**Portable car charger with a Type 2 socket**

**Who and why**
- Drivers who have a blue 32 A outlet but no fixed charge point. They hang the charger beside the outlet or take it along in the car.

**What it must do**
- Deliver 230 V AC, 32 A continuous (7.4 kW), through the driver's own cable.
- Start only for a card held to the front or a phone; show its state on the front.
- Keep the socket dead until a car is connected. The cable can't be pulled out under load, and comes free after a power cut. Signalling to IEC 61851-1.
- Cut off at 30 mA AC or 6 mA DC leakage.
- Let the driver plug in from the front, in view. The socket covers itself when empty; a gloved finger uncovers it with 10 N or less.

**Limits**
- 350 mm high, 180 mm wide, 135 mm off the wall, with cable entry and mount, socket covered.
- 2.5 kg with lead and plug; at least 200 mm of free lead.
- 100 N on the socket's mouth, inward, outward or sideways; 100 N pull on the lead.
- Outdoors, -30 to +50 °C. Electronics IP65, also with a cable in; covered socket IP54; supply plug IP44.
- Off the wall with one screwdriver, but not by bare hands.

**Must fit**
- Socket: IEC 62196-2 Type 2, female.
- Supply plug: IEC 60309-2, 32 A, 2P+E, 6 h.
- Supply cable: 3 x 6 mm², 11.8 mm across.
- Masonry wall, 5 mm screws.

**Making**
- 20,000 a year, by a moulder and assembler of electrical accessories.
- Assembly is by hand. There is no equipment to dispense seals or mould them in place.

# The design

**What the brief comes down to**

Four cases size the product:
- **Current:** 32 A continuous through every joint from plug pin to socket.
- **Force:** 100 N at the socket's mouth.
- **Water:** rain enters the socket whenever a cable is in, yet the electronics must stay IP65.
- **Heat:** I allow 10 W of loss. The case has about 0.13 m² of surface, so 10 / (0.13 x 5 W/m²K) = 15 K over ambient, or 65 °C inside at +50 °C in the shade. Sun on the dark case comes on top and isn't in this sum.

**1. Socket low on the front, lead out of the top**

A socket facing down would drain itself, but the driver couldn't see it. It therefore faces forward, low on the box. Behind its contacts 34 mm remains to the shell's floor, and the socket's 6 mm² wires fill that space. A lead entering from below would have to share it, so the lead enters at the top through an M25 gland. The price is an entry that faces the rain. The gland seats on a flat pad with a sealing washer.

**2. Two boards, one behind the other**

One large board would fit in 180 x 350 mm. Set deep, where the supply terminals can be reached, it would lie about 80 mm behind the front skin, too far for a contactless card. I split it:
- The power board, 100 x 139 mm, sits on posts in the rear shell.
- The control board, 84 x 116 mm, sits in the front cover, about 20 mm behind the outer skin, with the card reader and the light bar's lamps.

The 58 mm between them takes the relays and ring sensors, and keeps mains away from the low-voltage side.

**3. A plastic case with its screws inside the seal**

Metal would screen the card reader and radio, and would need earthing. The case is flame-retardant polycarbonate, 3 mm thick, in two halves.

Screw bosses outside the gasket, 10.6 mm each side, would make the box 183 mm wide. The eight M4 screws therefore stand inside it, 74 to 84 mm apart, and each has its own O-ring, squeezed from 1 to 0.75 mm. The main gasket lies in a 5 mm groove. The cover's 2.5 mm tongue squeezes it from 3.4 to 2.5 mm, or 26%. The halves meet hard, so the screwdriver can't change that.

**4. The socket is a wet space with its own drain**

Sealing only the flap fails as soon as a cable is in. I let water into the socket and seal behind the contacts. All seven cavities weep into a chamber at the back. From there a gutter falls along the well to a 5 x 3 mm drain in front of the flange, on the weather side of the socket's gasket. A sponge seal shuts the chamber, and an O-ring seals each contact's barrel.

**5. Contacts that can't be pushed back**

The contacts are silvered phosphor bronze sleeves, slit into four fingers. The power sleeves' 5.8 mm mouths grip 6 mm pins. Their slit section is about 18 mm², so 32 A is 1.8 A/mm², against 5.3 in the cable. Earth reaches 2 mm further forward than live and neutral, and the signals 2 mm less, so earth mates first and the signals part first.

A collar on each contact bears on a rigid sleeve of the retainer, not on sponge. A 100 N push puts 25 N on each of its four screws.

**6. A sprung flap with a catch**

A sliding cover would need another 75 mm of clear front and could jam on grit. The flap hinges above the socket and opens to 115 degrees; released, it rests on the cable's plug. A torsion spring closes it. At full opening the spring is wound by 175 degrees and, at 68 Nmm per radian, gives 208 Nmm; the tab is 106.5 mm from the hinge, so the finger holds 2 N.

The spring is too weak to compress a seal. A snap catch holds the lip seal 0.6 mm into the socket's rim instead. Opening it should take about 7 N at the tab.

**7. Locking and switching**

A solenoid held by current would free the cable by itself in a power cut, but would heat the sealed box through every charge. A geared actuator stays where it stops, without current. Its 4 mm stainless pin moves 8 mm and then stands 7.5 mm into the well, 12.6 mm out of the actuator's nose. With 100 N at its very tip, bending stress is 100 x 12.6 / (π x 4³ / 32) = 201 MPa, close to the yield of soft stainless steel. I therefore specify the actuator with a pin of cold-worked stainless steel that has a yield of at least 400 MPa, about twice that stress. It still needs a pull test. A sponge washer round the pin keeps the socket's water out of the box. A store on the control board drives the pin back after a power cut.

Relays in both poles rest open. Live and neutral pass through one leakage sensor, which releases the relays without software.

**8. Lead and plug**

About 255 mm of lead is free between gland and plug. In the plug, a nut closes eight toothed jaws on the lead, and a pull draws them tighter. The earth core is 10 mm longer than the others, so it parts last.

**9. Hooks above, one screw below**

A 2 mm galvanised bracket carries the box on two hooks, 20 mm wide and 80 mm apart. One M4 screw from below locks it. For a 100 N outward pull at the socket, that screw takes about 76 N.

**Making at 20,000 a year**

- **Injection moulding:** case, socket, retainer, hinge frame, flap, light guide and plug bodies. It asks for even walls and draft (2 degrees on the case), slides for cross holes, and unscrewing cores for the plug's internal threads.
- **Rubber moulding:** case gasket, flap seal and plug grommet, parted away from the sealing faces.
- **Die cutting:** four sponge seals. Three are squeezed from 2.5 to 1.7 mm between hard stops; the lock's is a 4 mm thick washer.
- **Turning, slitting and silvering:** socket contacts.
- **Cold heading:** brass plug pins and the hinge pin.
- **Progressive stamping:** the bracket, with bend radii no tighter than the sheet's thickness.
- **Coiling:** the flap's stainless spring.
- **Circuit boards:** etched, placed and reflowed, with the heavy parts soldered last.
- **Bought:** gland, lock actuator, leakage sensor, current transformer, terminals, inserts, screws, O-rings and a vent membrane that evens out pressure.

**Assembly**

1. Load the crimped contacts into the socket body; add O-rings, sponge seal and retainer.
2. Set the inserts in the cover. Fit light guide, socket and hinge frame.
3. Press the seal into the flap, hook in the spring, and drive the hinge pin.
4. Fit the lock and the control board.
5. Fit vent, gland and power board to the rear shell.
6. Wire the plug; feed the lead through gland and sensors.
7. Lay the gasket and O-rings. With the cover beside the shell, screw down six lugs, plug in the board link and close the case.
8. Test insulation, earth, tripping and load.

**Check against the brief**

- **32 A, 7.4 kW at +50 °C:** to be tested. The narrowest copper is on the power board, about 3.5 mm², and the relays are rated 35 A, a thin margin. The controller lowers the current before 85 °C. In full sun that could cost the 32 A: the sun's heat must be worked out before release, and the case given a sunshade or a lighter colour if it warms the inside that far.
- **Card, phone and state display:** provided; reading range to be tested.
- **Dead socket, lock, release after a power cut, signalling:** to be tested.
- **Leakage, 30 mA AC and 6 mA DC:** sensor rated for both; tripping to be tested.
- **Front access, in view:** met.
- **Self-covering:** missed. The spring can't snap the catch, so the flap can come to rest about 6 mm ajar at its lower edge until the driver pushes it home. Before release, the catch must give way to a stronger spring, in a longer hinge barrel, that shuts the flap on a softer lip by itself, within 10 N at the tab. Still to be worked out are the force that presses such a lip home all round, its rubbing included, and the wire and barrel length for a spring that gives it without passing 10 x 106.5 = 1065 Nmm at full opening.
- **10 N to uncover:** about 7 N estimated with the catch; to be tested with the stronger spring.
- **Size:** met, at about 308 x 162 mm and 120 mm off the wall, measured to the flap's hinge barrel.
- **Mass:** about 1.85 kg estimated; to be weighed.
- **Free lead:** met, 255 mm.
- **100 N on socket and on lead:** to be tested.
- **IP65, IP54, IP44 and -30 °C:** to be tested; IP54 can hold only with the flap pushed home.
- **Socket, plug and cable fits:** drawn to the standards; gauges to confirm.
- **Wall fixing and removal:** met, with three 5.5 mm holes and one cross-recess screw.
- **Hand assembly:** met; every seal is a loose piece laid or pressed in.
- **20,000 a year:** the processes suit it, but the output isn't shown; mould cycles and assembly time are still to be worked out.

One limit isn't in the brief: short-circuit withstand is set at 1.5 kA and relies on the building's breaker. The buyer has yet to say which breakers and fault currents the outlets have; relays and copper must then be proven at that current, or made stronger.

The flap's change due before release isn't in the model yet: it still has the snap catch, weak spring, shorter hinge barrel and firmer lip.

design.py (build123d, millimetres) builds the pieces and their assembly, and ends with product, the parts list, where each made piece names the folder of its shop programs. Its other words: bodies: what moves as one, the first standing still; joins: how the copies of a body hold; joints: a tree, each at 0 in the pose drawn; holds_by: the pair that keeps a setting, or hand, or load; stops: copies that meet at the end of a range; followers: pushed along until they touch; springs: their two ends; order: each copy with the way it comes from, and how far; show: about six seconds of the product at work; stands: false if it is held, hung or bolted down; mounted: what a wall, door or bench holds; limbs: a latch, tab or flap that bends as part of its piece; carries: the load of its use; yearly: how many are made in a year; spec: the ratings, loads, sizes and flows of such a product; turn: leaves its place by turning; harnesses: wires and cables with their ends, holds and runs, cut to length. Part 1 of 2:

FILE: design.py
"""Portable AC vehicle charger, 230 V 32 A, with a Type 2 socket and a CEE plug."""
from math import acos, atan2, cos, hypot, radians, sin, sqrt, tan

from build123d import *


# The box is drawn with x to the right, y up and z to the front, from the middle of the seam.
HEIGHT, WIDTH, WALL, DRAFT = 279, 162, 3, 2
ARC, CORNER, BELLY = 316, 28, -3  # radius of sides and ends, of the corners; height of the widest line
CROWN, CROWN_ACROSS, CROWN_ALONG, EDGE = 32, 150, 2000, 4
DEPTH, BACK_EDGE, BAND, STEP_IN = 62, 8, 7.5, 3  # rear shell
TONGUE, GROOVE, GASKET = (1.8, 3), (1.2, 3.8), (1.5, 3.5)  # from the outline inward
TONGUE_H, GROOVE_H, GASKET_H = 2.5, 5, 3.4  # squeezed by a quarter
CASE_SCREWS = [(i * x, j * y) for x, y in ((37, 116), (60, 42)) for i in (-1, 1) for j in (-1, 1)]
HEAD_SEAT, O_RING, O_RING_GROOVE, O_RING_FITTED = -3.6, (7, 1), 9.6, 0.75  # an O-ring seals each case screw
CASE_BOSS, M4_SEAT, M3_SEAT = 10.6, 5.6, 4  # holes for heat-set inserts of 6.3 and 4.6 over the knurls
RIB, BOSS, PILOT = 1.4, 6, 2.45  # for 2.9 thread-forming screws
VENT = (0, -112)
SHUT_OFF = 3  # draft of windows and slits, where a mould's halves shut on each other

LIGHT_Y, LIGHT_L, LIGHT_W = 71, 56, 4
LIGHT_FLANGE, LIGHT_FOOT = (16.6, 19), 13.5
LIGHT_SCREWS = [(0, LIGHT_Y - 38), (0, LIGHT_Y + 38)]
SEAL_T, SEAL_FITTED = 2.5, 1.7  # flat sponge seals, free and between their stops
LIGHT_SEAT = LIGHT_FLANGE[1] + SEAL_FITTED

# Socket outlet to IEC 62196-2 Type 2, about its own axis
SOCKET_Y, RIM = -85.5, 34
WELL_D, WELL_FLAT, WELL_FLOOR, TUBE_TOP = 51.8, 18.9, RIM - 35.5, RIM - 8
POLES = {"PE": (0, 0), "L": (-16, 0), "N": (16, 0), "L2": (-8, -13.9), "L3": (8, -13.9), "CP": (-8, 11.2), "PP": (8, 11.2)}
POWER = dict(pin=6, mouth=5.8, slit=20, tube=13.8, sleeve=8, room=8.6, collar=9.8, barrel=6, wire=3.6, front=19.5, tail=-25)
EARTH = dict(POWER, front=21.5)  # mates first
SIGNAL = dict(pin=3, mouth=2.8, slit=23, tube=9.3, sleeve=4.5, room=5.3, collar=6.6, barrel=3.2, wire=1.2, front=17.5, tail=-20)
CONTACTS = {"L": POWER, "N": POWER, "PE": EARTH, "CP": SIGNAL, "PP": SIGNAL}
SLIT_W, LAND, RELIEF, RELIEF_L, COLLAR_H, BREAK = 0.6, 5, 0.2, 17.5, 2, 0.3
SEAT, SOCKET_WALL, COLLAR_BACK, SOCKET_BACK = 23, 2.5, -11, -13  # the collars lie sunk, for 9 of creepage
DRAIN_W, DRAIN_H, GUTTER_Y, WEEP_W = 5, 3, -26.4, 2.5
SOCKET_R, GASKET_R, FLANGE_R, FLANGE = 28.5, 31.5, 36.5, (SEAT + SEAL_FITTED, 27)
SOCKET_SCREWS = [(i * 23.5, j * 23.5) for i in (-1, 1) for j in (-1, 1)]
SCREW_CIRCLE = hypot(*SOCKET_SCREWS[0])
RETAINER_SCREWS = [(i * 20.3, j * 14.2) for i in (-1, 1) for j in (-1, 1)]
RETAINER_TOP = SOCKET_BACK - SEAL_FITTED
RING_LEAD, RING_LEAD_ANGLE, RING_LEAD_R = 0.8, 20, 0.2  # lead-in for the contacts' O-rings to ISO 3601-2
ROOT_R = SOCKET_WALL / 2  # where the socket's rim meets its flange
LOCK_Z, LOCK_PIN, LOCK_STROKE, LOCK_NOSE, LOCK_CASE = 11, 4, 8, 24, (31, 66)
LOCK_SCREWS, LOCK_EARS, LOCK_NOSE_D, LOCK_SEAL_T = [(-16, 42), (16, 42)], (10, 12), 13, 4

FLAP_R, FLAP_TOP, FLAP_WALL, TAB_W, TAB_REACH = 37.5, 41, 3.5, 22, 43.5
HINGE_Y, HINGE_Z, BARREL_R, ARM_W, ARM_TOP, OPEN = 63, 36, 7, 27.2, 40.5, 115
HOOD_R, HOOD_W, HOOD_END, HOOD_NECK, HOOD_FOOT, FRAME_TOP = 40.2, 34.4, 73.7, 46, -5, 30
STOP_Y = BARREL_R + 0.5
HOOD_TOP = HINGE_Z + (ARM_TOP - HINGE_Z - STOP_Y * sin(radians(OPEN))) / cos(radians(OPEN))
HINGE_PIN, HINGE_SEAT, HINGE_PIN_L, SPIGOT_R = 6, 5.98, 34, 25
ARM_WALL, ARM_ROOT, ARM_FOOT = 2.5, 27.5, FRAME_TOP + 0.5  # the arm's flanks run on under the disc
SPRING_WIRE, SPRING_R, SPRING_PITCH, SPRING_TURNS, SPRING_LEGS = 1.3, 4.2, 1.35, 14.75, (10, 16)
SPRING_X = [side * SPRING_TURNS * SPRING_PITCH / 2 for side in (1, -1)]  # the frame's leg, the flap's
EYE_Y, EYE_Z, EYE = HINGE_Y - 13, HINGE_Z - SPRING_R - SPRING_WIRE / 2, (2.5, 6, 5)  # holds the flap's leg on all sides
LIP_GROOVE, LIP_FOOT, LIP_PRESS = 1.8, RIM + 1.3, 0.6
CATCH_Y, CATCH_Z, CATCH_W, CATCH_T, BARB = -34.4, 29.5, 5, 1.1, 0.6  # the frame's edge that the flap snaps under
FLAP_STOPS = [(-12, -31.5), (12, -31.5)]  # take a slam

BOARD_T, POWER_Z, CONTROL_Z = 1.6, -50, 10
POWER_BOARD, CONTROL_BOARD, BOARD_CORNER = (100, -35, 104), (84, -6, 110), 3  # width, bottom, top
POWER_SCREWS = [(i * x, y) for x, y in ((45, -30), (45, 20), (19, 99)) for i in (-1, 1)]
CONTROL_SCREWS = [(i * 36, y) for y in (0, 104) for i in (-1, 1)]
TERMINAL_X, TERMINAL_IN, TERMINAL_OUT, TERMINAL_TOP, RING_T = {"L": -10, "N": 10, "PE": 37}, 38, -8, POWER_Z + BOARD_T + 8, 1
TERMINALS = [(x, y) for y in (TERMINAL_IN, TERMINAL_OUT) for x in TERMINAL_X.values()]
TERMINAL_LEGS = [(4.43 * i, 4.43 * j) for i in (-1, 0, 1) for j in (-1, 0, 1) if i or j]
LINK = ["+12V", "PE", "+3V3", "RELAY_1", "RELAY_2", "TRIP", "TEST", "AMPS", "VOLTS", "TEMP", "EARTH", "WELD"]
SENSOR = dict(at=(0, 97), width=28, hole=15, height=17)
TRANSFORMER = dict(at=(-9, 72), width=24, hole=12.5, height=13)  # a crimped lug passes both cores
BOARD_RESTS = [(i * 6.5, y) for y in (TERMINAL_IN - 8.5, TERMINAL_OUT + 8.5) for i in (-1, 1)]

# Cable gland M25 x 1.5, along its own axis from the face that it seals on
GLAND_Y, GLAND_Z, GLAND_WALL, GLAND_THREAD, CABLE_D = 135.6, -30, 3.6, 25, 11.8
CAP_D, CAP_FOOT, CAP_RIBS, CAP_TOP, CAP_THREAD = 36.5, 8, 24.5, 33, 30
GLAND_PAD, GLAND_WASHER, GLAND_HEX, GLAND_SLEEVE = 35, 1.5, (1.2, 7), (18, 30)

# Plug to IEC 60309-2, 32 A 2P+E 6h, along its own axis from the mouth
PLUG_AT, PLUG_TILT, PLUG_LEAN, PLUG_ROLL = (141, 36, 89), 30, 1.5, 17
SHROUD_D, SHROUD_BORE, SHROUD_L, KEY_W, KEY_H, PIN_CIRCLE, PIN_D, EARTH_PIN_D = 57.3, 49.7, 45, 6, 3, 25, 6, 8
SHROUD_STEP, PIN_ANGLES = 12.5, {"PE": 90, "N": 210, "L": 330}
PLUG_FLANGE_R, PLUG_SEAM, GRIP_R, NECK_R, GRIP_END, LUG_W = 34, 50, 27.8, 21.5, 131, 3.5
NUT_R, NUT_RING_R, NUT_FOOT, NUT_RING, NUT_BAND, NUT_TOP = 23.3, 27, 116, 121, 129, 147
GRIP_THREAD, NUT_THREAD, SPIGOT_END, PLUG_WALL = 50, 42, 60, 2.5
CARRIER_D, GATE_FLAT = GRIP_THREAD - 5.4, 1
PIN_TIP, PIN_COLLAR, PIN_FLATS, PIN_END = 0.5, (54, 56), 14, 72
TERMINAL_D, TERMINAL_BORE, TERMINAL_DEPTH, TERMINAL_SCREWS = 12.4, 4.4, 12, (62.5, 68)
FUNNEL = ((8, 122), (11.5, GRIP_END))  # the grommet's seat
JAWS, JAW_SLIT, JAW_T, JAW_BITE, JAW_HEAD = 8, 1.4, 1.3, 0.6, (141, 143.5)  # the collet that anchors the lead
NUT_CONE, NUT_MOUTH, COLLET_PEGS, PEG = 25, CABLE_D + 3, [(0, -16), (0, 16)], 3
GRIP_SCREW, GRIP_FLANGE, GRIP_SLOT = (0, 30.2), PLUG_SEAM + 3.1, 80  # locks the grip wherever its thread comes tight

SHEET, BRACKET_W, BRACKET_FOOT, BRACKET_TOP, WALL_Z = 2, 100, -136.2, 62, -77
HOOK_W, POCKET_TOP, POCKET_L, POCKET_PLAY, LEAD_IN = 20, 80, 14, 0.2, (4, 5, 2)
HOOK_X, HOOK_Z = (BRACKET_W - HOOK_W) / 2, -DEPTH - POCKET_PLAY - SHEET / 2
TONGUE_W, TONGUE_L, TAB_END, LOCKING_Z, NOTCH, NOTCH_R = 30, 20, -45, -52, 6, 2
FEET, LOCKING_BOSS = [(i * 42, SOCKET_Y) for i in (-1, 1)], (0, BRACKET_FOOT + SHEET + 6)
WALL_SCREWS = [(-38, 46), (38, 46), (0, -124)]

BOX = Pos(0, 0, HEIGHT / 2) * Rot(90, 0, 0)
SOCKET = BOX * Pos(0, SOCKET_Y)
GLAND_SEAT = Pos(0, GLAND_Y, GLAND_Z) * Rot(-90 - DRAFT, 0, 0)
GLAND = BOX * GLAND_SEAT
LOCKING_SEAT = Pos(0, BRACKET_FOOT + SHEET, LOCKING_Z) * Rot(90, 0, 0)
PLUG = BOX * Pos(PLUG_AT) * Rot(0, 0, PLUG_LEAN) * Rot(-90 - PLUG_TILT, 0, 0) * Rot(0, 0, -PLUG_ROLL)
PINS = {pole: Rot(0, 0, angle) * Pos(PIN_CIRCLE / 2, 0) for pole, angle in PIN_ANGLES.items()}
FLIP = Rot(180, 0, 0)
ON_BASE = (Align.CENTER, Align.CENTER, Align.MIN)
CUT = Mode.SUBTRACT


def level(z):
    return Plane.XY.offset(z)


def post(spots, d, root, tip, draft=0.0, mode=Mode.ADD):
    """Round posts along z, d across at the tip and wider toward the root."""
    h = abs(tip - root)
    with Locations(*spots), Locations(Pos(0, 0, root) * (FLIP if tip < root else Pos())):
        if draft:
            Cone(d / 2 + h * tan(radians(draft)), d / 2, h, align=ON_BASE, mode=mode)
        else:
            Cylinder(d / 2, h, align=ON_BASE, mode=mode)


def bore(spots, d, mouth, floor, draft=0.0):
    post(spots, d, mouth, floor, draft, CUT)


def drafted(sketch, tip, draft, mode=Mode.ADD):
    """A level sketch extruded up or down to z = tip, narrowing by the draft."""
    for face in sketch.faces():
        root = face.center().Z
        prism = extrude(face, abs(tip - root), taper=draft, mode=Mode.PRIVATE)
        add(prism if tip > root else prism.mirror(level(root)), mode=mode)


def block(at, size, root, tip, draft=0.5, mode=Mode.ADD):
    """A rib or pad along z, of this size at the tip and wider toward the root."""
    grow = 2 * abs(tip - root) * tan(radians(draft))
    with BuildSketch(level(root)) as foot, Locations(at):
        Rectangle(size[0] + grow, size[1] + grow)
    drafted(foot.sketch, tip, draft, mode)


def turned(*points, mode=Mode.ADD):
    """A profile of (radius, z) revolved about z."""
    with BuildSketch(Plane.XZ) as profile:
        Polygon(*points, align=None)
    revolve(profile.sketch, Axis.Z, mode=mode)


def hexagon(flats, z0, z1, spots=((0, 0),), mode=Mode.ADD):
    with BuildSketch(level(z0)) as shape, Locations(*spots):
        RegularPolygon(flats / 2, 6, major_radius=False, rotation=30)
    extrude(shape.sketch, z1 - z0, mode=mode)


def make_ring(d, hole, z0, z1):
    with BuildPart() as ring:
        post([(0, 0)], d, z0, z1)
        if hole:
            bore([(0, 0)], hole, z0, z1)
    return ring.part


def outline(inset, z):
    """The barrel outline: four arcs with round corners."""
    with BuildSketch(level(z)) as shape:
        Rectangle(2 * WIDTH, 2 * HEIGHT)
        for side in (-1, 1):
            for centre in ((side * (ARC - WIDTH / 2), BELLY), (0, side * (ARC - HEIGHT / 2))):
                with Locations(Location(centre, 45)):
                    Circle(ARC - inset, mode=Mode.INTERSECT)
        fillet(shape.vertices(), CORNER - inset)
    return shape.sketch


def band(insets, z):
    return outline(insets[0], z) - outline(insets[1], z)


def crown_z(x, y):
    return CROWN - CROWN_ALONG + sqrt((CROWN_ALONG - CROWN_ACROSS + sqrt(CROWN_ACROSS**2 - x * x)) ** 2 - y * y)


def dome(inset):
    """The cover's solid form, so far under its skin."""
    spine, r = Axis((0, 0, CROWN - CROWN_ALONG), (1, 0, 0)), CROWN_ACROSS - inset
    with BuildPart() as form:
        drafted(outline(inset, 0), CROWN + 1, DRAFT)
        with BuildSketch(Plane.XZ, mode=Mode.PRIVATE) as section, Locations(Location((0, CROWN - CROWN_ACROSS), -90)):
            Circle(r)
        revolve(section.sketch.rotate(spine, -6), spine, 12, mode=Mode.INTERSECT)
        fillet(form.faces().sort_by(Axis.Z)[-1].edges(), max(EDGE - inset, 1.5))
    return form.part


def tub(inset):
    """The rear shell's solid form, so far under its skin."""
    with BuildPart() as form:
        drafted(outline(STEP_IN + inset, 0), inset - DEPTH, DRAFT)
        fillet(form.edges().group_by(Axis.Z)[0], BACK_EDGE - inset)
    return form.part


def keyhole(r, width, end, z, foot=HOOD_FOOT, chin=0.0):
    """The hood's outline: a half round that narrows into the hinge's neck, with a smaller round below it."""
    touch = atan2(HOOD_NECK, width / 2) - acos(r / hypot(HOOD_NECK, width / 2))
    right = [(width / 2, end), (width / 2, HOOD_NECK), (r * cos(touch), r * sin(touch))]
    left, low = [(-x, y) for x, y in right], sqrt(r * r - foot * foot)
    with BuildSketch(level(z)) as shape:
        with BuildLine():
            Polyline(*right[::-1], *left)
            RadiusArc(left[-1], (-low, foot), -r)
            Line((-low, foot), (low, foot))
            RadiusArc((low, foot), right[-1], -r)
        make_face()
        fillet(shape.vertices().group_by(Axis.Y)[-2], 12)
        fillet(shape.vertices().group_by(Axis.Y)[-1], (width - ARM_W) * 0.75)
        if chin:
            Circle(chin)
    return shape.sketch


def flatted(r, flat, z):
    with BuildSketch(level(z)) as shape:
        Circle(r)
        with Locations((0, flat + r)):
            Rectangle(2 * r, 2 * r, mode=CUT)
    return shape.sketch


def light_slot(grow, z):
    with BuildSketch(level(z)) as shape, Locations((0, LIGHT_Y)):
        RectangleRounded(LIGHT_W + 2 * grow, LIGHT_L + 2 * grow, 1.2 + grow)
    return shape.sketch


def tie_ribs(root, tip):
    """A rib from each case screw's boss to the nearest wall."""
    for x, y in CASE_SCREWS:
        if abs(y) > abs(x):
            block((x, y * 1.1), (RIB, abs(y) * 0.2), root, tip)
        else:
            block((x * 1.2, y), (abs(x) * 0.4, RIB), root, tip)


def on_socket(spots):
    return [(x, y + SOCKET_Y) for x, y in spots]


def recess(grow, z):
    return Pos(0, SOCKET_Y) * keyhole(HOOD_R + grow, HOOD_W + 2 * grow, HOOD_END + grow, z, HOOD_FOOT - grow, FLANGE_R + grow)


def make_front_cover():
    with BuildPart() as cover:
        add(dome(0))
        add(dome(WALL), mode=CUT)
        with BuildPart():  # posts, ribs and seats under the skin
            post(CASE_SCREWS, CASE_BOSS, CROWN, 0, 0.5)
            tie_ribs(CROWN, 1)
            for y in (10, CASE_SCREWS[1][1]):
                block((0, y), (WIDTH, RIB), CROWN, 18)
            post(CONTROL_SCREWS, BOSS, CROWN, CONTROL_Z + BOARD_T, 0.5)
            post(LIGHT_SCREWS, BOSS, CROWN, LIGHT_FLANGE[1], 0.5)
            drafted(light_slot(2.5, CROWN), LIGHT_SEAT, 0.5)
            drafted(recess(WALL, CROWN), SEAT - SOCKET_WALL, 1)
            post(on_socket(SOCKET_SCREWS), 7.5, SEAT - 1, SEAT - 10, 0.5)
            post(on_socket(LOCK_SCREWS), BOSS, SEAT - 1, LOCK_EARS[1], 0.5)
            add(dome(WALL / 2), mode=Mode.INTERSECT)
        extrude(band(TONGUE, 0), -TONGUE_H)
        drafted(recess(0.5, CROWN + 1), SEAT, 1, CUT)
        bore([(0, SOCKET_Y)], 2 * SOCKET_R + 0.5, SEAT - SOCKET_WALL, SEAT, 1)
        bore(on_socket(SOCKET_SCREWS), M3_SEAT, SEAT, SEAT - 7.5)
        bore(on_socket(LOCK_SCREWS), PILOT, LOCK_EARS[1], SEAT - SOCKET_WALL)
        drafted(light_slot(0.25, LIGHT_SEAT), CROWN, 0.5, CUT)
        for spots, d in ((CASE_SCREWS, M4_SEAT - 0.6), (CONTROL_SCREWS, PILOT - 0.15)):
            for spot in spots:
                bore([spot], d, 0, round(crown_z(*spot) - WALL), 0.5)
        bore(CASE_SCREWS, M4_SEAT - 0.1, 0, 9, 0.6)
        for spot in LIGHT_SCREWS:
            bore([spot], PILOT - 0.15, LIGHT_FLANGE[1], round(crown_z(*spot) - 2.3, 1), 0.6)
    return cover.part


def hook_pocket():
    """Takes the bracket's right hook. Its mouth is a funnel, sideways and in depth."""
    (wide, long, deep), side, mouth = LEAD_IN, HOOK_X - HOOK_W / 2 - 2 * POCKET_PLAY, POCKET_TOP - POCKET_L
    back = HOOK_Z - SHEET / 2 - POCKET_PLAY
    with BuildPart() as pocket:
        block((HOOK_X - wide / 2, POCKET_TOP + (WALL - POCKET_L) / 2), (HOOK_W + 2 * wide, POCKET_L + WALL), -DEPTH, back - WALL, 1)
        with BuildPart(mode=CUT):
            with BuildSketch(Plane.YZ.offset(side - wide)):
                Polygon((mouth - 0.2, -DEPTH), (mouth - 0.2, back - deep), (mouth + long, back), (POCKET_TOP, back), (POCKET_TOP, -DEPTH), align=None)
            extrude(amount=WIDTH / 2, taper=-0.6)  # drafted for a slide that leaves sideways
            with BuildSketch(level(WALL_Z)):
                Polygon((side - wide, mouth - 0.2), (WIDTH, mouth - 3), (WIDTH, POCKET_TOP + 3), (side, POCKET_TOP), (side, mouth + long), align=None)
            extrude(amount=DEPTH, mode=Mode.INTERSECT)
    return pocket.part


def make_rear_shell():
    floor = WALL - DEPTH
    with BuildPart() as shell:
        add(tub(0))
        drafted(outline(0, 0), -BAND, DRAFT)
        add(tub(WALL), mode=CUT)
        with BuildPart():
            post(CASE_SCREWS, 13.6, -DEPTH, 0, 1)
            tie_ribs(-DEPTH, -2)
            for x, y in ((74, 0), (63.5, 82), (64.5, -82)):
                for side in (-1, 1):
                    block((side * x, y), (10, RIB), -DEPTH, -2)
            post(POWER_SCREWS, BOSS, -DEPTH, POWER_Z, 0.5)
            for spot in BOARD_RESTS:  # under the terminals, against the screwdriver's push
                block(spot, (8, RIB), -DEPTH, POWER_Z)
            block(LOCKING_BOSS, (CASE_BOSS, 12), -DEPTH, LOCKING_Z + CASE_BOSS / 2, 1)
            with Locations(GLAND_SEAT * Pos(0, 2, -GLAND_WALL)):  # flat for the gland's nut
                Box(44, 56, WALL, align=ON_BASE)
            add(tub(WALL / 2), mode=Mode.INTERSECT)
        with BuildPart(mode=CUT):
            drafted(outline(GROOVE[0], 0), -GROOVE_H, 1)
            drafted(outline(GROOVE[1] - 0.1, -GROOVE_H), 1, 1, CUT)
        bore(CASE_SCREWS, 9.6, -DEPTH, HEAD_SEAT, 1)
        bore(CASE_SCREWS, O_RING_GROOVE, 0, -O_RING_FITTED, 2)
        post(CASE_SCREWS, O_RING[0], -O_RING_FITTED, 0, 2)  # holds the O-ring and bears on the insert
        bore(CASE_SCREWS, 4.3, HEAD_SEAT, 0)
        bore(POWER_SCREWS, PILOT, POWER_Z, floor)
        bore([VENT], 4, floor, -DEPTH, 1)
        post([GLAND_SEAT], GLAND_PAD, -WALL / 2, 0, 10)  # flat seat for the gland's washer
        bore([GLAND_SEAT], GLAND_THREAD + 0.2, 0, -GLAND_WALL, DRAFT + 0.5)  # gland hole M25
        add([pocket := hook_pocket(), pocket.mirror(Plane.YZ)])
        post(FEET, 12, -DEPTH, WALL_Z + SHEET, 1)  # bear on the bracket's plate
        bore(FEET, 8, WALL_Z + SHEET, -DEPTH, 1)
        with Locations(LOCKING_SEAT * Pos(0, TAB_END + 1 - LOCKING_Z)):  # flat for the bracket's tongue
            Box(TONGUE_W + 2, DEPTH, WALL, align=(Align.CENTER, Align.MAX, Align.MIN), mode=CUT)
        block((0, LOCKING_BOSS[1] - 2), (5, 11), -DEPTH, LOCKING_Z - 4.5, 1, CUT)
        bore([LOCKING_SEAT], M4_SEAT, 0, -9.5)
    return shell.part


def make_case_gasket():
    with BuildPart() as gasket:
        extrude(band(GASKET, 0), GASKET_H)
    return gasket.part


def make_light_guide():
    with BuildPart() as guide:
        drafted(light_slot(0.1, LIGHT_FLANGE[1]), CROWN, 0.5)
        add(dome(0), mode=Mode.INTERSECT)
        with BuildSketch(level(LIGHT_FLANGE[0])), Locations((0, LIGHT_Y)):
            SlotOverall(LIGHT_L + 30, LIGHT_W + 7.5, rotation=90)
        extrude(amount=LIGHT_FLANGE[1] - LIGHT_FLANGE[0], taper=1)
        drafted(light_slot(-0.5, LIGHT_FLANGE[0]), LIGHT_FOOT, 1)
        bore(LIGHT_SCREWS, 3.2, *LIGHT_FLANGE)
    return guide.part


def make_light_seal():
    with BuildPart() as seal:
        extrude(light_slot(3.4, 0) - light_slot(0.2, 0), SEAL_T)
    return seal.part


def make_socket_body():  # Type 2 female face
    back = WELL_FLOOR - SOCKET_WALL
    with BuildPart() as body:
        post([(0, 0)], 2 * FLANGE_R, *FLANGE)
        post([(0, 0)], 2 * FLANGE_R - 0.4, FLANGE[0], SEAT, 1)  # the screws clamp through this rim, round the gasket
        bore([(0, 0)], 2 * GASKET_R + 1.6, SEAT, FLANGE[0], 1)
        post([(0, 0)], 2 * SOCKET_R, FLANGE[1], RIM, 0.5)
        fillet(body.edges().filter_by_position(Axis.Z, FLANGE[1] - 0.1, FLANGE[1] + 0.1).sort_by(SortBy.RADIUS)[0], ROOT_R)
        drafted(flatted(SOCKET_R, WELL_FLAT + SOCKET_WALL, FLANGE[0]), SOCKET_BACK, 0.5)
        with BuildSketch(level(SOCKET_BACK)) as chamber:  # all seven cavities drain into it
            add(flatted(WELL_D / 2, WELL_FLAT, 0))
            with Locations(*RETAINER_SCREWS):
                Circle(BOSS - 0.3, mode=CUT)
        drafted(chamber.sketch, back, 0.5, CUT)
        drafted(flatted(WELL_D / 2 + 0.2, WELL_FLAT + 0.2, RIM), WELL_FLOOR, 0.5, CUT)
        with BuildSketch(level(RIM)) as pocket:  # cores out the rim over the flat
            Circle(WELL_D / 2 + 0.2)
            with Locations((0, WELL_FLAT + 2.2 + 5)):
                Rectangle(26, 10, mode=Mode.INTERSECT)
        drafted(pocket.sketch, FLANGE[1], 1, CUT)
        for pole, spot in POLES.items():
            size = CONTACTS.get(pole, POWER)
            post([spot], size["tube"] - 0.3, WELL_FLOOR, TUBE_TOP, 0.5)
            if pole in CONTACTS:
                post([spot], size["tube"], back, SOCKET_BACK, 0.5)
                bore([spot], size["collar"] + 0.2, SOCKET_BACK, COLLAR_BACK + COLLAR_H + 0.2, 1)
                block((spot[0], spot[1] - size["tube"] / 3), (WEEP_W, size["tube"] / 2), SOCKET_BACK, back, 1, CUT)
            bore([spot], size["room"], SOCKET_BACK, size["front"] + 0.5, 0.5)
            bore([spot], size["pin"] + 0.4, TUBE_TOP, size["front"] + 0.5, 3)
        block((0, GUTTER_Y + DRAIN_H / 2), (DRAIN_W, DRAIN_H), RIM, back, 1, CUT)  # gutter, falling from the chamber along the well
        with Locations((0, -SOCKET_R, FLANGE[1])):  # drain, on the weather side of the gasket
            Box(DRAIN_W, 2 * SOCKET_WALL, DRAIN_H, align=ON_BASE, mode=CUT)
        post(RETAINER_SCREWS, BOSS, SOCKET_BACK, RETAINER_TOP, 0.5)
        bore(RETAINER_SCREWS, PILOT - 0.15, RETAINER_TOP, back, 0.6)
        bore(SOCKET_SCREWS, 3.4, SEAT, FLANGE[1], 0.6)
        bore([Pos(0, 0, LOCK_Z) * Rot(-90, 0, 0)], LOCK_PIN + 0.4, SOCKET_R, WELL_FLAT - 1)
    return body.part


def make_socket_gasket():
    return make_ring(2 * GASKET_R, 2 * SOCKET_R, 0, SEAL_T)


def make_lock_seal():  # wipes the pin, and fills the play between actuator and socket
    return make_ring(LOCK_NOSE_D, LOCK_PIN - 0.4, 0, LOCK_SEAL_T)


def drill_point(d):
    return d / 2 / tan(radians(59))


def crimp_depth(size):
    return COLLAR_BACK - size["tail"] - 3


def make_contact(size):
    """A sleeve slit into four fingers that pinch the pin, with a collar and a crimp barrel."""
    front, tail, mouth = size["front"], size["tail"], size["mouth"] / 2
    sleeve, collar, barrel, wire = (size[k] / 2 for k in ("sleeve", "collar", "barrel", "wire"))
    floor, crimp = front - size["slit"] - 1, tail + crimp_depth(size)
    with BuildPart() as contact:
        turned((0, floor - drill_point(2 * mouth)), (mouth, floor), (mouth, front - BREAK), (mouth + BREAK, front),
               (sleeve - BREAK, front), (sleeve, front - BREAK), (sleeve, COLLAR_BACK + COLLAR_H), (collar, COLLAR_BACK + COLLAR_H),
               (collar, COLLAR_BACK), (barrel, COLLAR_BACK), (barrel, tail + BREAK), (barrel - BREAK, tail),
               (wire, tail), (wire, crimp), (0, crimp + drill_point(2 * wire)))
        if size is not SIGNAL:
            wide = mouth + RELIEF
            turned((0, front - LAND), (mouth, front - LAND), (wide, front - LAND - 1), (wide, front - RELIEF_L + 1),
                   (mouth, front - RELIEF_L), (0, front - RELIEF_L), mode=CUT)
        with Locations((0, 0, front - size["slit"])), PolarLocations(0, 2, angular_range=180):
            Box(SLIT_W, 2 * collar, size["slit"], align=ON_BASE, mode=CUT)
    return contact.part


def make_power_contact():
    return make_contact(POWER)


def make_earth_contact():
    return make_contact(EARTH)


def make_signal_contact():
    return make_contact(SIGNAL)


def make_contact_seal():  # shuts the drain chamber; the retainer's sleeves pass through it
    with BuildPart() as seal:
        with BuildSketch() as shape:
            add(flatted(SOCKET_R - 0.3, WELL_FLAT + SOCKET_WALL - 0.3, 0))
            for x, y in RETAINER_SCREWS:
                SlotCenterPoint((2 * x, 2 * y), (x, y), BOSS + 0.6, mode=CUT)
            fillet([v for v in shape.vertices() if hypot(v.X, v.Y) > SOCKET_R - 0.4 and abs(v.Y) > 1], 0.8)
        extrude(amount=SEAL_T)
        for pole, size in CONTACTS.items():
            bore([POLES[pole]], size["collar"] + 0.2, 0, SEAL_T)
    return seal.part


def ring_seat(r):
    """The room for a contact's O-ring: its mouth is wider than the free ring, and both edges of the lead-in are round."""
    mouth, land = r + RING_LEAD * tan(radians(RING_LEAD_ANGLE)), COLLAR_BACK - RING_LEAD
    floor = land - 2 * O_RING_FITTED
    with BuildPart() as seat:
        with BuildSketch(Plane.XZ) as profile:
            Polygon((0, floor), (r, floor), (r, land), (mouth, COLLAR_BACK), (r + 1, COLLAR_BACK), (0, COLLAR_BACK + 1), align=None)
            fillet([profile.vertices().sort_by_distance(edge)[0] for edge in ((r, land), (mouth, COLLAR_BACK))], RING_LEAD_R)
        revolve(axis=Axis.Z)
    return seat.part


def make_contact_retainer():
    """Its sleeves stop the collars against the plug's push; in each, an O-ring seals the barrel."""
    back = RETAINER_TOP - SOCKET_WALL
    with BuildPart() as retainer:
        drafted(flatted(SOCKET_R - 0.3, WELL_FLAT + SOCKET_WALL - 0.3, RETAINER_TOP), back, 1)
        for pole, size in CONTACTS.items():
            spot = [POLES[pole]]
            post(spot, size["collar"], RETAINER_TOP, COLLAR_BACK, 1)
            post(spot, size["barrel"] + 3.6, back, size["tail"], 1)
            for end in (size["tail"], COLLAR_BACK):
                bore(spot, size["barrel"] + 0.4, end, RETAINER_TOP, 0.5)
            with Locations(*spot):
                add(ring_seat(size["barrel"] / 2 + O_RING_FITTED), mode=CUT)
        bore(RETAINER_SCREWS, 3.2, back, RETAINER_TOP)
    return retainer.part


def hinge_hole(d):
    with Locations((0, HINGE_Y, HINGE_Z)):
        Cylinder(d / 2, 2 * HOOD_W, rotation=(0, 90, 0), mode=CUT)


def frame_drain():
    """The drain's way under the hinge frame: it runs out on both sides of the catch."""
    with BuildPart() as drain:
        block((0, -SOCKET_R - 4), (3 * DRAIN_W, 11), FLANGE[1], CATCH_Z, SHUT_OFF)
        for side in (-1, 1):
            block((side * 1.4 * DRAIN_W, -SOCKET_R - 3), (DRAIN_W - 1, 12), FLANGE[1], CATCH_Z + 2, SHUT_OFF)
    return drain.part


def make_hinge_frame():
    under_arm = (0, 0), (HOOD_R, HOOD_R), (-HOOD_R, HOOD_R)
    with BuildPart() as frame:
        post([(0, 0)], 2 * FLANGE_R - 0.4, FRAME_TOP, RIM, 1)  # bezel, flush with the socket's rim
        with BuildSketch(level(RIM)) as notches:
            with PolarLocations(SCREW_CIRCLE + 2, 4, 45):
                SlotCenterToCenter(4, 6.1)
            Polygon(*under_arm, align=None)
        drafted(notches.sketch, FRAME_TOP, 1, CUT)
        with BuildPart() as hood:
            drafted(keyhole(HOOD_R, HOOD_W, HOOD_END, FRAME_TOP), HOOD_TOP - 1.5, 1)
            drafted(hood.faces().sort_by(Axis.Z)[-1], HOOD_TOP, 35)
            drafted(keyhole(FLAP_R + 0.6, ARM_W + 1, HINGE_Y + STOP_Y, HOOD_TOP, HOOD_FOOT - 1), FRAME_TOP, 1, CUT)
            with BuildSketch(Plane.YZ):  # it runs out toward its ends
                Polygon((HOOD_FOOT - 1, FRAME_TOP + 2), (HOOD_FOOT + 12, HOOD_TOP + 1), (HOOD_FOOT - 1, HOOD_TOP + 1), align=None)
            extrude(amount=WIDTH / 2, both=True, mode=CUT)
        extrude(keyhole(HOOD_R, HOOD_W, HOOD_END, FLANGE[1], chin=FLANGE_R), FRAME_TOP - FLANGE[1])
        with BuildSketch(level(FLANGE[1])) as hollows:
            Circle(FLANGE_R - 2.2)
            Circle(SOCKET_R + 2.2, mode=CUT)
            with PolarLocations(SCREW_CIRCLE, 4, 45):
                Rectangle(10, 10, mode=CUT)
            with Locations((0, CATCH_Y)):
                Rectangle(2 * DRAIN_W + 1, 10, mode=CUT)
            Polygon(*under_arm, align=None, mode=CUT)
        drafted(hollows.sketch, RIM - 2, 1, CUT)
        block((0, HOOD_END - 1.6), (ARM_W - 4, 2), FLANGE[1], SEAT, 1)  # foot
        for mouth, draft in ((RIM, 1), (FLANGE[1], 45)):  # the bore's chamfer clears the root of the socket's rim
            bore([(0, 0)], 2 * SOCKET_R + 0.4, mouth, FLANGE[1] + ROOT_R, draft)
        bore(SOCKET_SCREWS, 3.4, FLANGE[1], FRAME_TOP)
        with Locations((0, HINGE_Y, FLANGE[1])):  # window for the barrel; the spring bears on its lower edge
            Box(ARM_W + 0.6, 2 * SPRING_R + SPRING_WIRE, FRAME_TOP - FLANGE[1], align=ON_BASE, mode=CUT)
        with Locations((0, HINGE_Y - 12, FRAME_TOP - 1.5)):
            Box(ARM_W + 0.6, 16, 1.5, align=ON_BASE, mode=CUT)
        add(frame_drain(), mode=CUT)
        block((0, CATCH_Y + 1.5), (CATCH_W + 2, 3), RIM, CATCH_Z, 4, CUT)
        hinge_hole(HINGE_SEAT)
    return frame.part


def make_flap():
    inside, room, keel = FLAP_TOP - FLAP_WALL, ARM_W - 2 * ARM_WALL, EYE_Z - 1.8
    with BuildPart() as flap:
        post([(0, 0)], 2 * FLAP_R - 0.2, HINGE_Z, FLAP_TOP, 1)
        fillet(flap.edges().sort_by(Axis.Z)[-1], 1.5)
        with BuildPart() as tab:
            with BuildSketch(level(HINGE_Z)) as shape:
                with Locations((0, 5 - TAB_REACH)):
                    Trapezoid(TAB_W, 10, 80, rotation=180)
                fillet(shape.vertices().group_by(Axis.Y)[0], 4.5)
            extrude(amount=ARM_WALL)
            fillet(tab.edges().group_by(Axis.Z)[-1], 1)
        bore([(0, 0)], 2 * FLAP_R - 4.2, HINGE_Z, inside, 1)
        with BuildSketch(Plane.YZ) as arm:
            with Locations((HINGE_Y, HINGE_Z)):
                Circle(BARREL_R)
            Polygon((ARM_ROOT, HINGE_Z), (ARM_ROOT + 2.5, ARM_FOOT), (HINGE_Y - 19, ARM_FOOT), (HINGE_Y - 17, keel),
                    (HINGE_Y, keel), (HINGE_Y, ARM_TOP), (ARM_ROOT, ARM_TOP), align=None)
            fillet(arm.vertices().sort_by_distance((HINGE_Y - BARREL_R, ARM_TOP))[0], 5)
        extrude(amount=ARM_W / 2, both=True)
        with BuildPart(mode=CUT):  # room for the spring, which rides on the pin
            with BuildSketch(Plane.YZ):
                with Locations((HINGE_Y, HINGE_Z)):
                    Circle(BARREL_R - RIB)
                Polygon((ARM_ROOT - 1, SEAT), (HOOD_END, SEAT), (HOOD_END, HINGE_Z + 0.5), (HINGE_Y, HINGE_Z + 0.5),
                        (HINGE_Y, inside), (ARM_ROOT - 1, inside), align=None)
            extrude(amount=ARM_W / 2, both=True)
            block((0, HINGE_Y), (room, 2 * HINGE_Y), SEAT, inside + 5, 0.6, Mode.INTERSECT)
        block((EYE[0] / 2 + 0.5 - room / 2, EYE_Y), (EYE[0] + 2, EYE[1]), ARM_TOP - 1, keel)  # eye for the spring's leg
        with Locations(((EYE[0] - room) / 2, EYE_Y, EYE_Z)):
            Box(EYE[0], EYE[1] + 2, EYE[2], align=ON_BASE, mode=CUT)
        for r in (SPIGOT_R, SPIGOT_R + LIP_GROOVE + RIB):  # walls of the groove that grips the seal
            add(make_ring(2 * r, 2 * (r - RIB), inside, LIP_FOOT))
        face, tip = CATCH_Y + 0.2, CATCH_Z - 2.1
        with BuildSketch(Plane.YZ):  # catch, ramped both ways: about 7 N at the tab opens it
            Polygon((face + CATCH_T + 0.1, inside), (1.5 - FLAP_R, inside), (1.5 - FLAP_R, HINGE_Z), (face, HINGE_Z), (face, CATCH_Z + 0.2),
                    (CATCH_Y - BARB, CATCH_Z - 0.7), (CATCH_Y - BARB, CATCH_Z - 0.9), (face, tip), (face + CATCH_T - 0.1, tip), align=None)
        extrude(amount=CATCH_W / 2, both=True)
        for spot in FLAP_STOPS:
            block(spot, (RIB, 4), inside, RIM + 0.2, 1)
        hinge_hole(HINGE_PIN + 0.25)
    return flap.part


def make_flap_seal():  # its foot is squeezed into the flap's groove; its lip presses on the socket's rim
    inner, outer, top, tip = SPIGOT_R - 0.5, SPIGOT_R + LIP_GROOVE + 0.1, FLAP_TOP - FLAP_WALL, RIM - LIP_PRESS
    with BuildPart() as seal:
        turned((inner, top), (inner, LIP_FOOT), (inner + 1, LIP_FOOT), (outer + 0.4, tip), (outer + 0.9, tip),
               (outer + 0.9, tip + 0.3), (outer - 0.5, LIP_FOOT), (outer, LIP_FOOT), (outer, top))
    return seal.part


HINGE_PROFILE = [(0, 0), (HINGE_PIN / 2 - BREAK, 0), (HINGE_PIN / 2, 2 * BREAK), (HINGE_PIN / 2, HINGE_PIN_L - BREAK),
                 (HINGE_PIN / 2 - BREAK, HINGE_PIN_L), (0, HINGE_PIN_L)]


def make_hinge_pin():  # knurled at the end that goes in last
    with BuildPart() as pin:
        turned(*HINGE_PROFILE)
    return pin.part


def make_flap_spring():  # wound 60 degrees tighter when fitted; its coils are drawn as a ring
    with BuildPart() as spring:
        across = [Rot(0, 90, 0)]
        ends = SPRING_X[1] - SPRING_WIRE / 2, SPRING_X[0] + SPRING_WIRE / 2
        post(across, 2 * SPRING_R + SPRING_WIRE, *ends)
        bore(across, 2 * SPRING_R - SPRING_WIRE, *ends)
        post([(SPRING_X[0], -SPRING_R)], SPRING_WIRE - 0.02, 0, -SPRING_LEGS[0])
        post([Pos(SPRING_X[1], 0, -SPRING_R) * Rot(90, 0, 0)], SPRING_WIRE - 0.02, 0, SPRING_LEGS[1])
    return spring.part


def make_board(size, screws, terminals=()):
    width, bottom, top = size
    with BuildPart() as board:
        with BuildSketch(), Locations((0, (bottom + top) / 2)):
            RectangleRounded(width, top - bottom, BOARD_CORNER)
        extrude(amount=BOARD_T)
        bore(screws, 3.2, 0, BOARD_T)
        if terminals:
            bore(terminals, 4.3, 0, BOARD_T)
            bore([(x + i, y + j) for x, y in terminals for i, j in TERMINAL_LEGS], 1.85, 0, BOARD_T)
    return board.part


def make_power_board():
    return make_board(POWER_BOARD, POWER_SCREWS, TERMINALS)


def make_control_board():
    return make_board(CONTROL_BOARD, CONTROL_SCREWS)


def make_plug_shroud():  # CEE 32 A plug face
    outer, inner, floor, spigot = SHROUD_D / 2, SHROUD_BORE / 2, SHROUD_L + PLUG_WALL, GRIP_THREAD / 2
    with BuildPart() as shroud:
        turned((0, SHROUD_L), (inner - 0.2, SHROUD_L), (inner + 0.2, 0), (outer - 1, 0), (outer - 0.3, 1),
               (outer - 0.15, SHROUD_STEP), (outer - 0.05, SHROUD_STEP), (outer + 0.3, SHROUD_L + 0.3), (outer + 1, SHROUD_L + 1),
               (PLUG_FLANGE_R - 0.8, SHROUD_L + 1), (PLUG_FLANGE_R, SHROUD_L + 1.8), (PLUG_FLANGE_R, PLUG_SEAM), (spigot, PLUG_SEAM),
               (spigot, SPIGOT_END), (spigot - 2.3, SPIGOT_END), (spigot - PLUG_WALL, floor), (0, floor))
        with BuildSketch(level(SHROUD_L + 2)) as key, Locations((0, outer + KEY_H - 2.3)):
            RectangleRounded(KEY_W + 0.4, 5, 2)
        drafted(key.sketch, 1, 0.5)
        bore([GRIP_SCREW], 1.75, PLUG_SEAM, PLUG_SEAM - 8, 0.5)
        for pole, place in PINS.items():
            post([place], PIN_FLATS - 2.4, floor, PIN_COLLAR[0], 0.5)
            bore([place], (EARTH_PIN_D if pole == "PE" else PIN_D) + 0.1, PIN_COLLAR[0], SHROUD_L, 0.5)
        post([(0, 0)], BOSS, floor, PIN_COLLAR[1], 0.5)
        bore([(0, 0)], PILOT, PIN_COLLAR[1], floor)
    return shroud.part


def pin_profile(d, collar):
    end, hollow, floor = TERMINAL_D / 2, TERMINAL_BORE / 2, PIN_END - TERMINAL_DEPTH
    return [(0, PIN_TIP), (d / 2, PIN_TIP), (d / 2, PIN_COLLAR[0]), (collar / 2, PIN_COLLAR[0]), (collar / 2, PIN_COLLAR[1]),
            (end, PIN_COLLAR[1]), (end, PIN_END - BREAK), (end - BREAK, PIN_END), (hollow, PIN_END), (hollow, floor), (0, floor - 1)]


def make_pin(d):
    with BuildPart() as pin:
        turned(*pin_profile(d, PIN_FLATS - 1))
        hexagon(PIN_FLATS, *PIN_COLLAR)  # keys the pin in the carrier
        fillet(pin.edges().filter_by(GeomType.CIRCLE).sort_by(Axis.Z)[0], d / 4)
        bore([Pos(0, 0, z) * Rot(0, 90, 0) for z in TERMINAL_SCREWS], 4, TERMINAL_D / 2, 0)  # M4
    return pin.part


def make_plug_pin():
    return make_pin(PIN_D)


def make_plug_earth_pin():
    return make_pin(EARTH_PIN_D)


def make_pin_carrier():  # keys the pins' collars, holds them down and parts their terminals
    top = PIN_COLLAR[1] + PLUG_WALL
    with BuildPart() as carrier:
        drafted(Rot(0, 0, 90) * flatted(CARRIER_D / 2, CARRIER_D / 2 - GATE_FLAT, PIN_COLLAR[1]), top, 1)  # the flat keeps the gate's stub off the shroud
        with BuildSketch(level(top)), PolarLocations(13, 3, PIN_ANGLES["PE"] + 60):
            Rectangle(17, 1.8)
        extrude(amount=PIN_END + 2 - top, taper=0.5)
        hexagon(PIN_FLATS + 3.2, PIN_COLLAR[0], PIN_COLLAR[1], PINS.values())
        hexagon(PIN_FLATS + 0.3, PIN_COLLAR[0], PIN_COLLAR[1], PINS.values(), CUT)
        bore(PINS.values(), TERMINAL_D + 0.4, top, PIN_COLLAR[1])
        bore([(0, 0)], 3.2, top, PIN_COLLAR[1])
    return carrier.part


def make_plug_grip():
    shoulder, neck, (throat, seat) = 68, 102, FUNNEL
    room, narrow, along = GRIP_THREAD / 2, NECK_R - 2.7, [(-0.02, 1), (-0.02, 1)]
    with BuildPart() as grip:
        with BuildSketch(Plane.XZ):  # lug for the wall socket's lid
            Polygon((25.5, 70.5), (35.5, 78), (34.5, 83), (32.5, 83), (31, 81.5), (23, 82), align=None)
        extrude(amount=LUG_W / 2, both=True, taper=3)
        for side in (-1, 1):
            with BuildSketch(Plane.XZ.offset(side * LUG_W / 2)):
                Polygon((28, 74), (33.8, 78.5), (33.5, 80.3), (28, 80.3), align=None)
            extrude(amount=-side * 0.6, mode=CUT)
        with BuildSketch(Plane.YZ):
            with BuildLine():
                Polyline((room - 0.1, shoulder), (room, SPIGOT_END + 2), (room, PLUG_SEAM), (PLUG_FLANGE_R - 1, PLUG_SEAM),
                         (PLUG_FLANGE_R - 0.3, PLUG_SEAM + 0.7), (PLUG_FLANGE_R - 0.3, PLUG_SEAM + 2.3), (PLUG_FLANGE_R - 1, PLUG_SEAM + 3),
                         (GRIP_R, GRIP_FLANGE), (GRIP_R, shoulder))
                Spline((GRIP_R, shoulder), (NECK_R, neck), tangents=along)
                Polyline((NECK_R, neck), (NECK_R, NUT_FOOT + 1), (NUT_THREAD / 2, NUT_FOOT + 2), (NUT_THREAD / 2, GRIP_END), seat, throat,
                         (throat[0] + PLUG_WALL, throat[1]), (seat[0] + 1.5, GRIP_END - PLUG_WALL), (narrow - 0.5, GRIP_END - PLUG_WALL), (narrow, neck))
                Spline((room - 0.1, shoulder), (narrow, neck), tangents=along)
            make_face()
        revolve(axis=Axis.Z)
        post(COLLET_PEGS, PEG, GRIP_END, GRIP_END + 3, 1)
        with BuildSketch(level(PLUG_SEAM)):
            with BuildLine(mode=Mode.PRIVATE):
                arc = CenterArc((0, 0), GRIP_SCREW[1], 90 - GRIP_SLOT / 2, GRIP_SLOT)
            SlotArc(arc, 2.4)
        extrude(amount=GRIP_FLANGE - PLUG_SEAM, taper=0.5, mode=CUT)
    return grip.part


def on_cone(z):
    """The point of the nut's closing cone at this height."""
    return NUT_MOUTH / 2 + (NUT_TOP - 1 - z) * tan(radians(NUT_CONE)), z


def make_plug_nut():
    with BuildPart() as nut:
        post([(0, 0)], 2 * NUT_R, NUT_BAND, NUT_TOP, 1)
        fillet(nut.edges().sort_by(Axis.Z)[-1], 2)
        with BuildSketch(level(NUT_BAND)), PolarLocations(NUT_R, 6, 30):
            RectangleRounded(2.8, 5, 0.8)
        extrude(amount=NUT_TOP - NUT_BAND - 2.5, taper=1)
        with BuildSketch(level(NUT_RING)):
            RegularPolygon(NUT_R + 1.5, 6, major_radius=False)
            Circle(NUT_R + 2.2, mode=Mode.INTERSECT)
        extrude(amount=NUT_BAND - NUT_RING, taper=0.5)
        with BuildSketch(level(NUT_FOOT)):
            RegularPolygon(NUT_RING_R - 0.7, 6, major_radius=False)
            Circle(NUT_RING_R, mode=Mode.INTERSECT)
        extrude(amount=NUT_RING - NUT_FOOT, taper=1)
        bore([(0, 0)], 2 * NUT_R, NUT_FOOT, NUT_RING, 3)
        bore([(0, 0)], NUT_THREAD, NUT_RING, NUT_TOP - PLUG_WALL)
        (r, low), roof = on_cone(JAW_HEAD[0] - 2), NUT_TOP - PLUG_WALL
        post([(0, 0)], 2 * r + 2.4, roof, low, 1)
        turned((0, low), (r, low), on_cone(NUT_TOP - 1), (NUT_MOUTH / 2, NUT_TOP), (0, NUT_TOP), mode=CUT)
    return nut.part


def collet_bore():
    """The jaws' inner face, from the teeth down through the flange."""
    r, head = on_cone(JAW_HEAD[0])
    lean = (head - 0.3 - GRIP_END) * tan(radians(SHUT_OFF))
    return [(CABLE_D / 2 - JAW_BITE, head + 0.3), (r - JAW_T, head - 0.3), (r - JAW_T + lean, GRIP_END)]


def make_plug_collet():
    """The nut's cone closes its toothed jaws on the lead. Its flange, pegged to the grip, presses the grommet home."""
    root, (r, head), tooth = GRIP_END + 2, on_cone(JAW_HEAD[0]), CABLE_D / 2 - JAW_BITE
    rim, lean = NUT_THREAD / 2 - 1.5, (head - root) * tan(radians(SHUT_OFF))
    with BuildPart() as collet:
        turned((rim, GRIP_END), (rim - 0.1, root), (r + lean, root), (r, head), on_cone(JAW_HEAD[1]),
               (tooth + 1.6, JAW_HEAD[1]), (tooth, head + 0.8), *collet_bore())
        with BuildSketch(level(root)), PolarLocations(r - 2, JAWS):
            Rectangle(6, JAW_SLIT)
        extrude(amount=JAW_HEAD[1] - root, taper=-0.6, mode=CUT)
        bore(COLLET_PEGS, PEG + 0.4, root, GRIP_END, 1)
    return collet.part


def make_plug_grommet():  # tight on the lead, and squeezed into the grip's funnel
    (throat, seat), top, tight = FUNNEL, GRIP_END + 1, CABLE_D / 2 - 0.5
    with BuildPart() as grommet:
        turned((tight, throat[1]), throat, seat, (seat[0] - 0.5, top), (tight, top))
    return grommet.part

def make_wall_bracket():
    middle = WALL_Z + SHEET / 2
    with BuildPart() as bracket:
        with BuildSketch(Plane.YZ):
            with BuildLine():
                FilletPolyline((BRACKET_FOOT + SHEET / 2, TAB_END), (BRACKET_FOOT + SHEET / 2, middle), (BRACKET_TOP, middle),
                               (BRACKET_TOP, HOOK_Z), (POCKET_TOP, HOOK_Z), radius=1.5 * SHEET)
            trace(line_width=SHEET)
        extrude(amount=BRACKET_W / 2, both=True)
        with BuildSketch(level(WALL_Z)):
            with Locations((0, BRACKET_TOP - NOTCH)):
                RectangleRounded(2 * HOOK_X - HOOK_W, 30, NOTCH_R, align=(Align.CENTER, Align.MIN))
            with Locations((-BRACKET_W / 2, BRACKET_FOOT), (BRACKET_W / 2, BRACKET_FOOT)):
                RectangleRounded(BRACKET_W - TONGUE_W, 2 * TONGUE_L, NOTCH_R)
        extrude(amount=-WALL_Z, mode=CUT)
        bore(WALL_SCREWS, 5.5, WALL_Z, WALL_Z + SHEET)
        bore([Pos(0, BRACKET_FOOT, LOCKING_Z) * Rot(-90, 0, 0)], 4.5, 0, SHEET)
    return bracket.part


# Bought parts

def make_screw(d, length, head, high, point=0.0):
    """A pan head screw with a cross recess."""
    tip = [(d / 10, -length), (d / 2, point - length)] if point else [(0.39 * d, -length), (d / 2, 0.12 * d - length)]
    with BuildPart() as screw:
        turned((0, -length), *tip, (d / 2, 0), (head / 2, 0), (head / 2, high), (0, high))
        fillet(screw.edges().sort_by(Axis.Z)[-1], high / 2)
        with Locations((0, 0, high)), PolarLocations(0, 2, angular_range=180):
            Box(head / 2, d / 5, high, mode=CUT)
    return screw.part


def make_o_ring(d, cord):
    with BuildPart() as ring:
        Torus((d + cord) / 2, cord / 2)
    return ring.part


def make_gland_body():
    with BuildPart() as body:
        hexagon(32, *GLAND_HEX)
        post([(0, 0)], GLAND_THREAD, GLAND_HEX[0], -10.8)
        post([(0, 0)], CAP_THREAD, GLAND_HEX[1], CAP_RIBS - 2)
        post([(0, 0)], 22, CAP_RIBS - 2, GLAND_SLEEVE[1] - 1)
        bore([(0, 0)], 17, -10.8, GLAND_SLEEVE[0])
        bore([(0, 0)], 19, *GLAND_SLEEVE)
    return body.part


def make_gland_cap():
    with BuildPart() as cap:
        post([(0, 0)], CAP_D - 1.4, CAP_RIBS, CAP_TOP)
        fillet(cap.edges().sort_by(Axis.Z)[-1], 5.5)
        with BuildSketch(level(CAP_FOOT)):
            Circle(CAP_D / 2)
            for start in (-84, 96):
                with PolarLocations(CAP_D / 2, 38, start, 168, endpoint=True):
                    Rectangle(1, 0.6, mode=CUT)
        extrude(amount=CAP_RIBS - CAP_FOOT)
        turned((0, CAP_FOOT), (CAP_THREAD / 2, CAP_FOOT), (CAP_THREAD / 2, CAP_RIBS), (11, GLAND_SLEEVE[1]), (0, GLAND_SLEEVE[1]), mode=CUT)
        bore([(0, 0)], CABLE_D + 2, CAP_FOOT, CAP_TOP)
    return cap.part


def make_gland_nut():
    with BuildPart() as nut:
        hexagon(32, -GLAND_WALL - 6, -GLAND_WALL)
        bore([(0, 0)], GLAND_THREAD, -GLAND_WALL - 6, -GLAND_WALL)
    return nut.part


LOCK_AXIS = Pos(0, 0, LOCK_Z) * Rot(-90, 0, 0)
LOCK_RACK = (44, 56)


def make_lock_case():
    with BuildPart() as case:
        with Locations((0, sum(LOCK_CASE) / 2, LOCK_Z)):
            Box(24, LOCK_CASE[1] - LOCK_CASE[0], 17)
        fillet(case.edges().filter_by(Axis.Z), 3)
        with BuildSketch(level(LOCK_EARS[0])), Locations((0, LOCK_SCREWS[0][1])):
            SlotCenterToCenter(2 * LOCK_SCREWS[1][0], 8)
        extrude(amount=LOCK_EARS[1] - LOCK_EARS[0])
        bore(LOCK_SCREWS, 3.2, *LOCK_EARS)
        post([LOCK_AXIS], LOCK_NOSE_D, LOCK_CASE[0], LOCK_NOSE)
        bore([LOCK_AXIS], LOCK_PIN + 0.1, LOCK_NOSE, LOCK_RACK[0])
        bore([LOCK_AXIS], 7.1, LOCK_RACK[0] - LOCK_STROKE, LOCK_RACK[1])
    return case.part


def make_lock_pin():
    with BuildPart() as pin:
        post([LOCK_AXIS], LOCK_PIN, LOCK_RACK[0], WELL_FLAT + 0.5)
        post([LOCK_AXIS], 7, *LOCK_RACK)
    return pin.part


def make_ring_core(at, width, hole, height):
    with BuildPart() as core:
        with BuildSketch(Plane.XZ.offset(-at[1])), Locations((at[0], height)):
            Circle(width / 2)
            Rectangle(width, height, align=(Align.CENTER, Align.MAX))
            Circle(hole / 2, mode=CUT)
        extrude(amount=5, both=True)
    return core.part


def make_board_terminal():
    foot = POWER_Z + BOARD_T - TERMINAL_TOP
    with BuildPart() as terminal:
        block((0, 0), (10, 10), foot, 0, 0)
        post(TERMINAL_LEGS, 1.1, foot, foot - 2.5)
        bore([(0, 0)], 4, 0, foot)
    return terminal.part


def at(frame, spots, z, turn=Pos()):
    return [frame * Pos(x, y, z) * turn for x, y in spots]


def on_barrels(*poles):
    return at(SOCKET, [POLES[pole] for pole in poles], COLLAR_BACK - RING_LEAD - O_RING_FITTED)


if __name__ == "__main__":
    power_contact, signal_contact, plug_pin = make_power_contact(), make_signal_contact(), make_plug_pin()
    case_screw, socket_screw = make_screw(4, 10, 8, 3.1), make_screw(3, 12, 5.6, 2.4)
    screw, wall_screw = make_screw(2.9, 9.5, 5.5, 2.4, 2.3), make_screw(4.8, 38, 9.1, 4, 3.8)
    case_insert, socket_insert = make_ring(M4_SEAT, 4, 0, -8), make_ring(M3_SEAT, 3, 0, -6)  # without their knurls
    o_ring, power_o_ring, signal_o_ring = make_o_ring(*O_RING), make_o_ring(6, 1), make_o_ring(3, 1)
    terminal_screw = make_ring(4, 0, 0, -6)
    board_terminal, lug_washer, lug_screw = make_board_terminal(), make_ring(9, 4.3, 0, 1), make_screw(4, 8, 8, 3.1)
    locking = BOX * LOCKING_SEAT
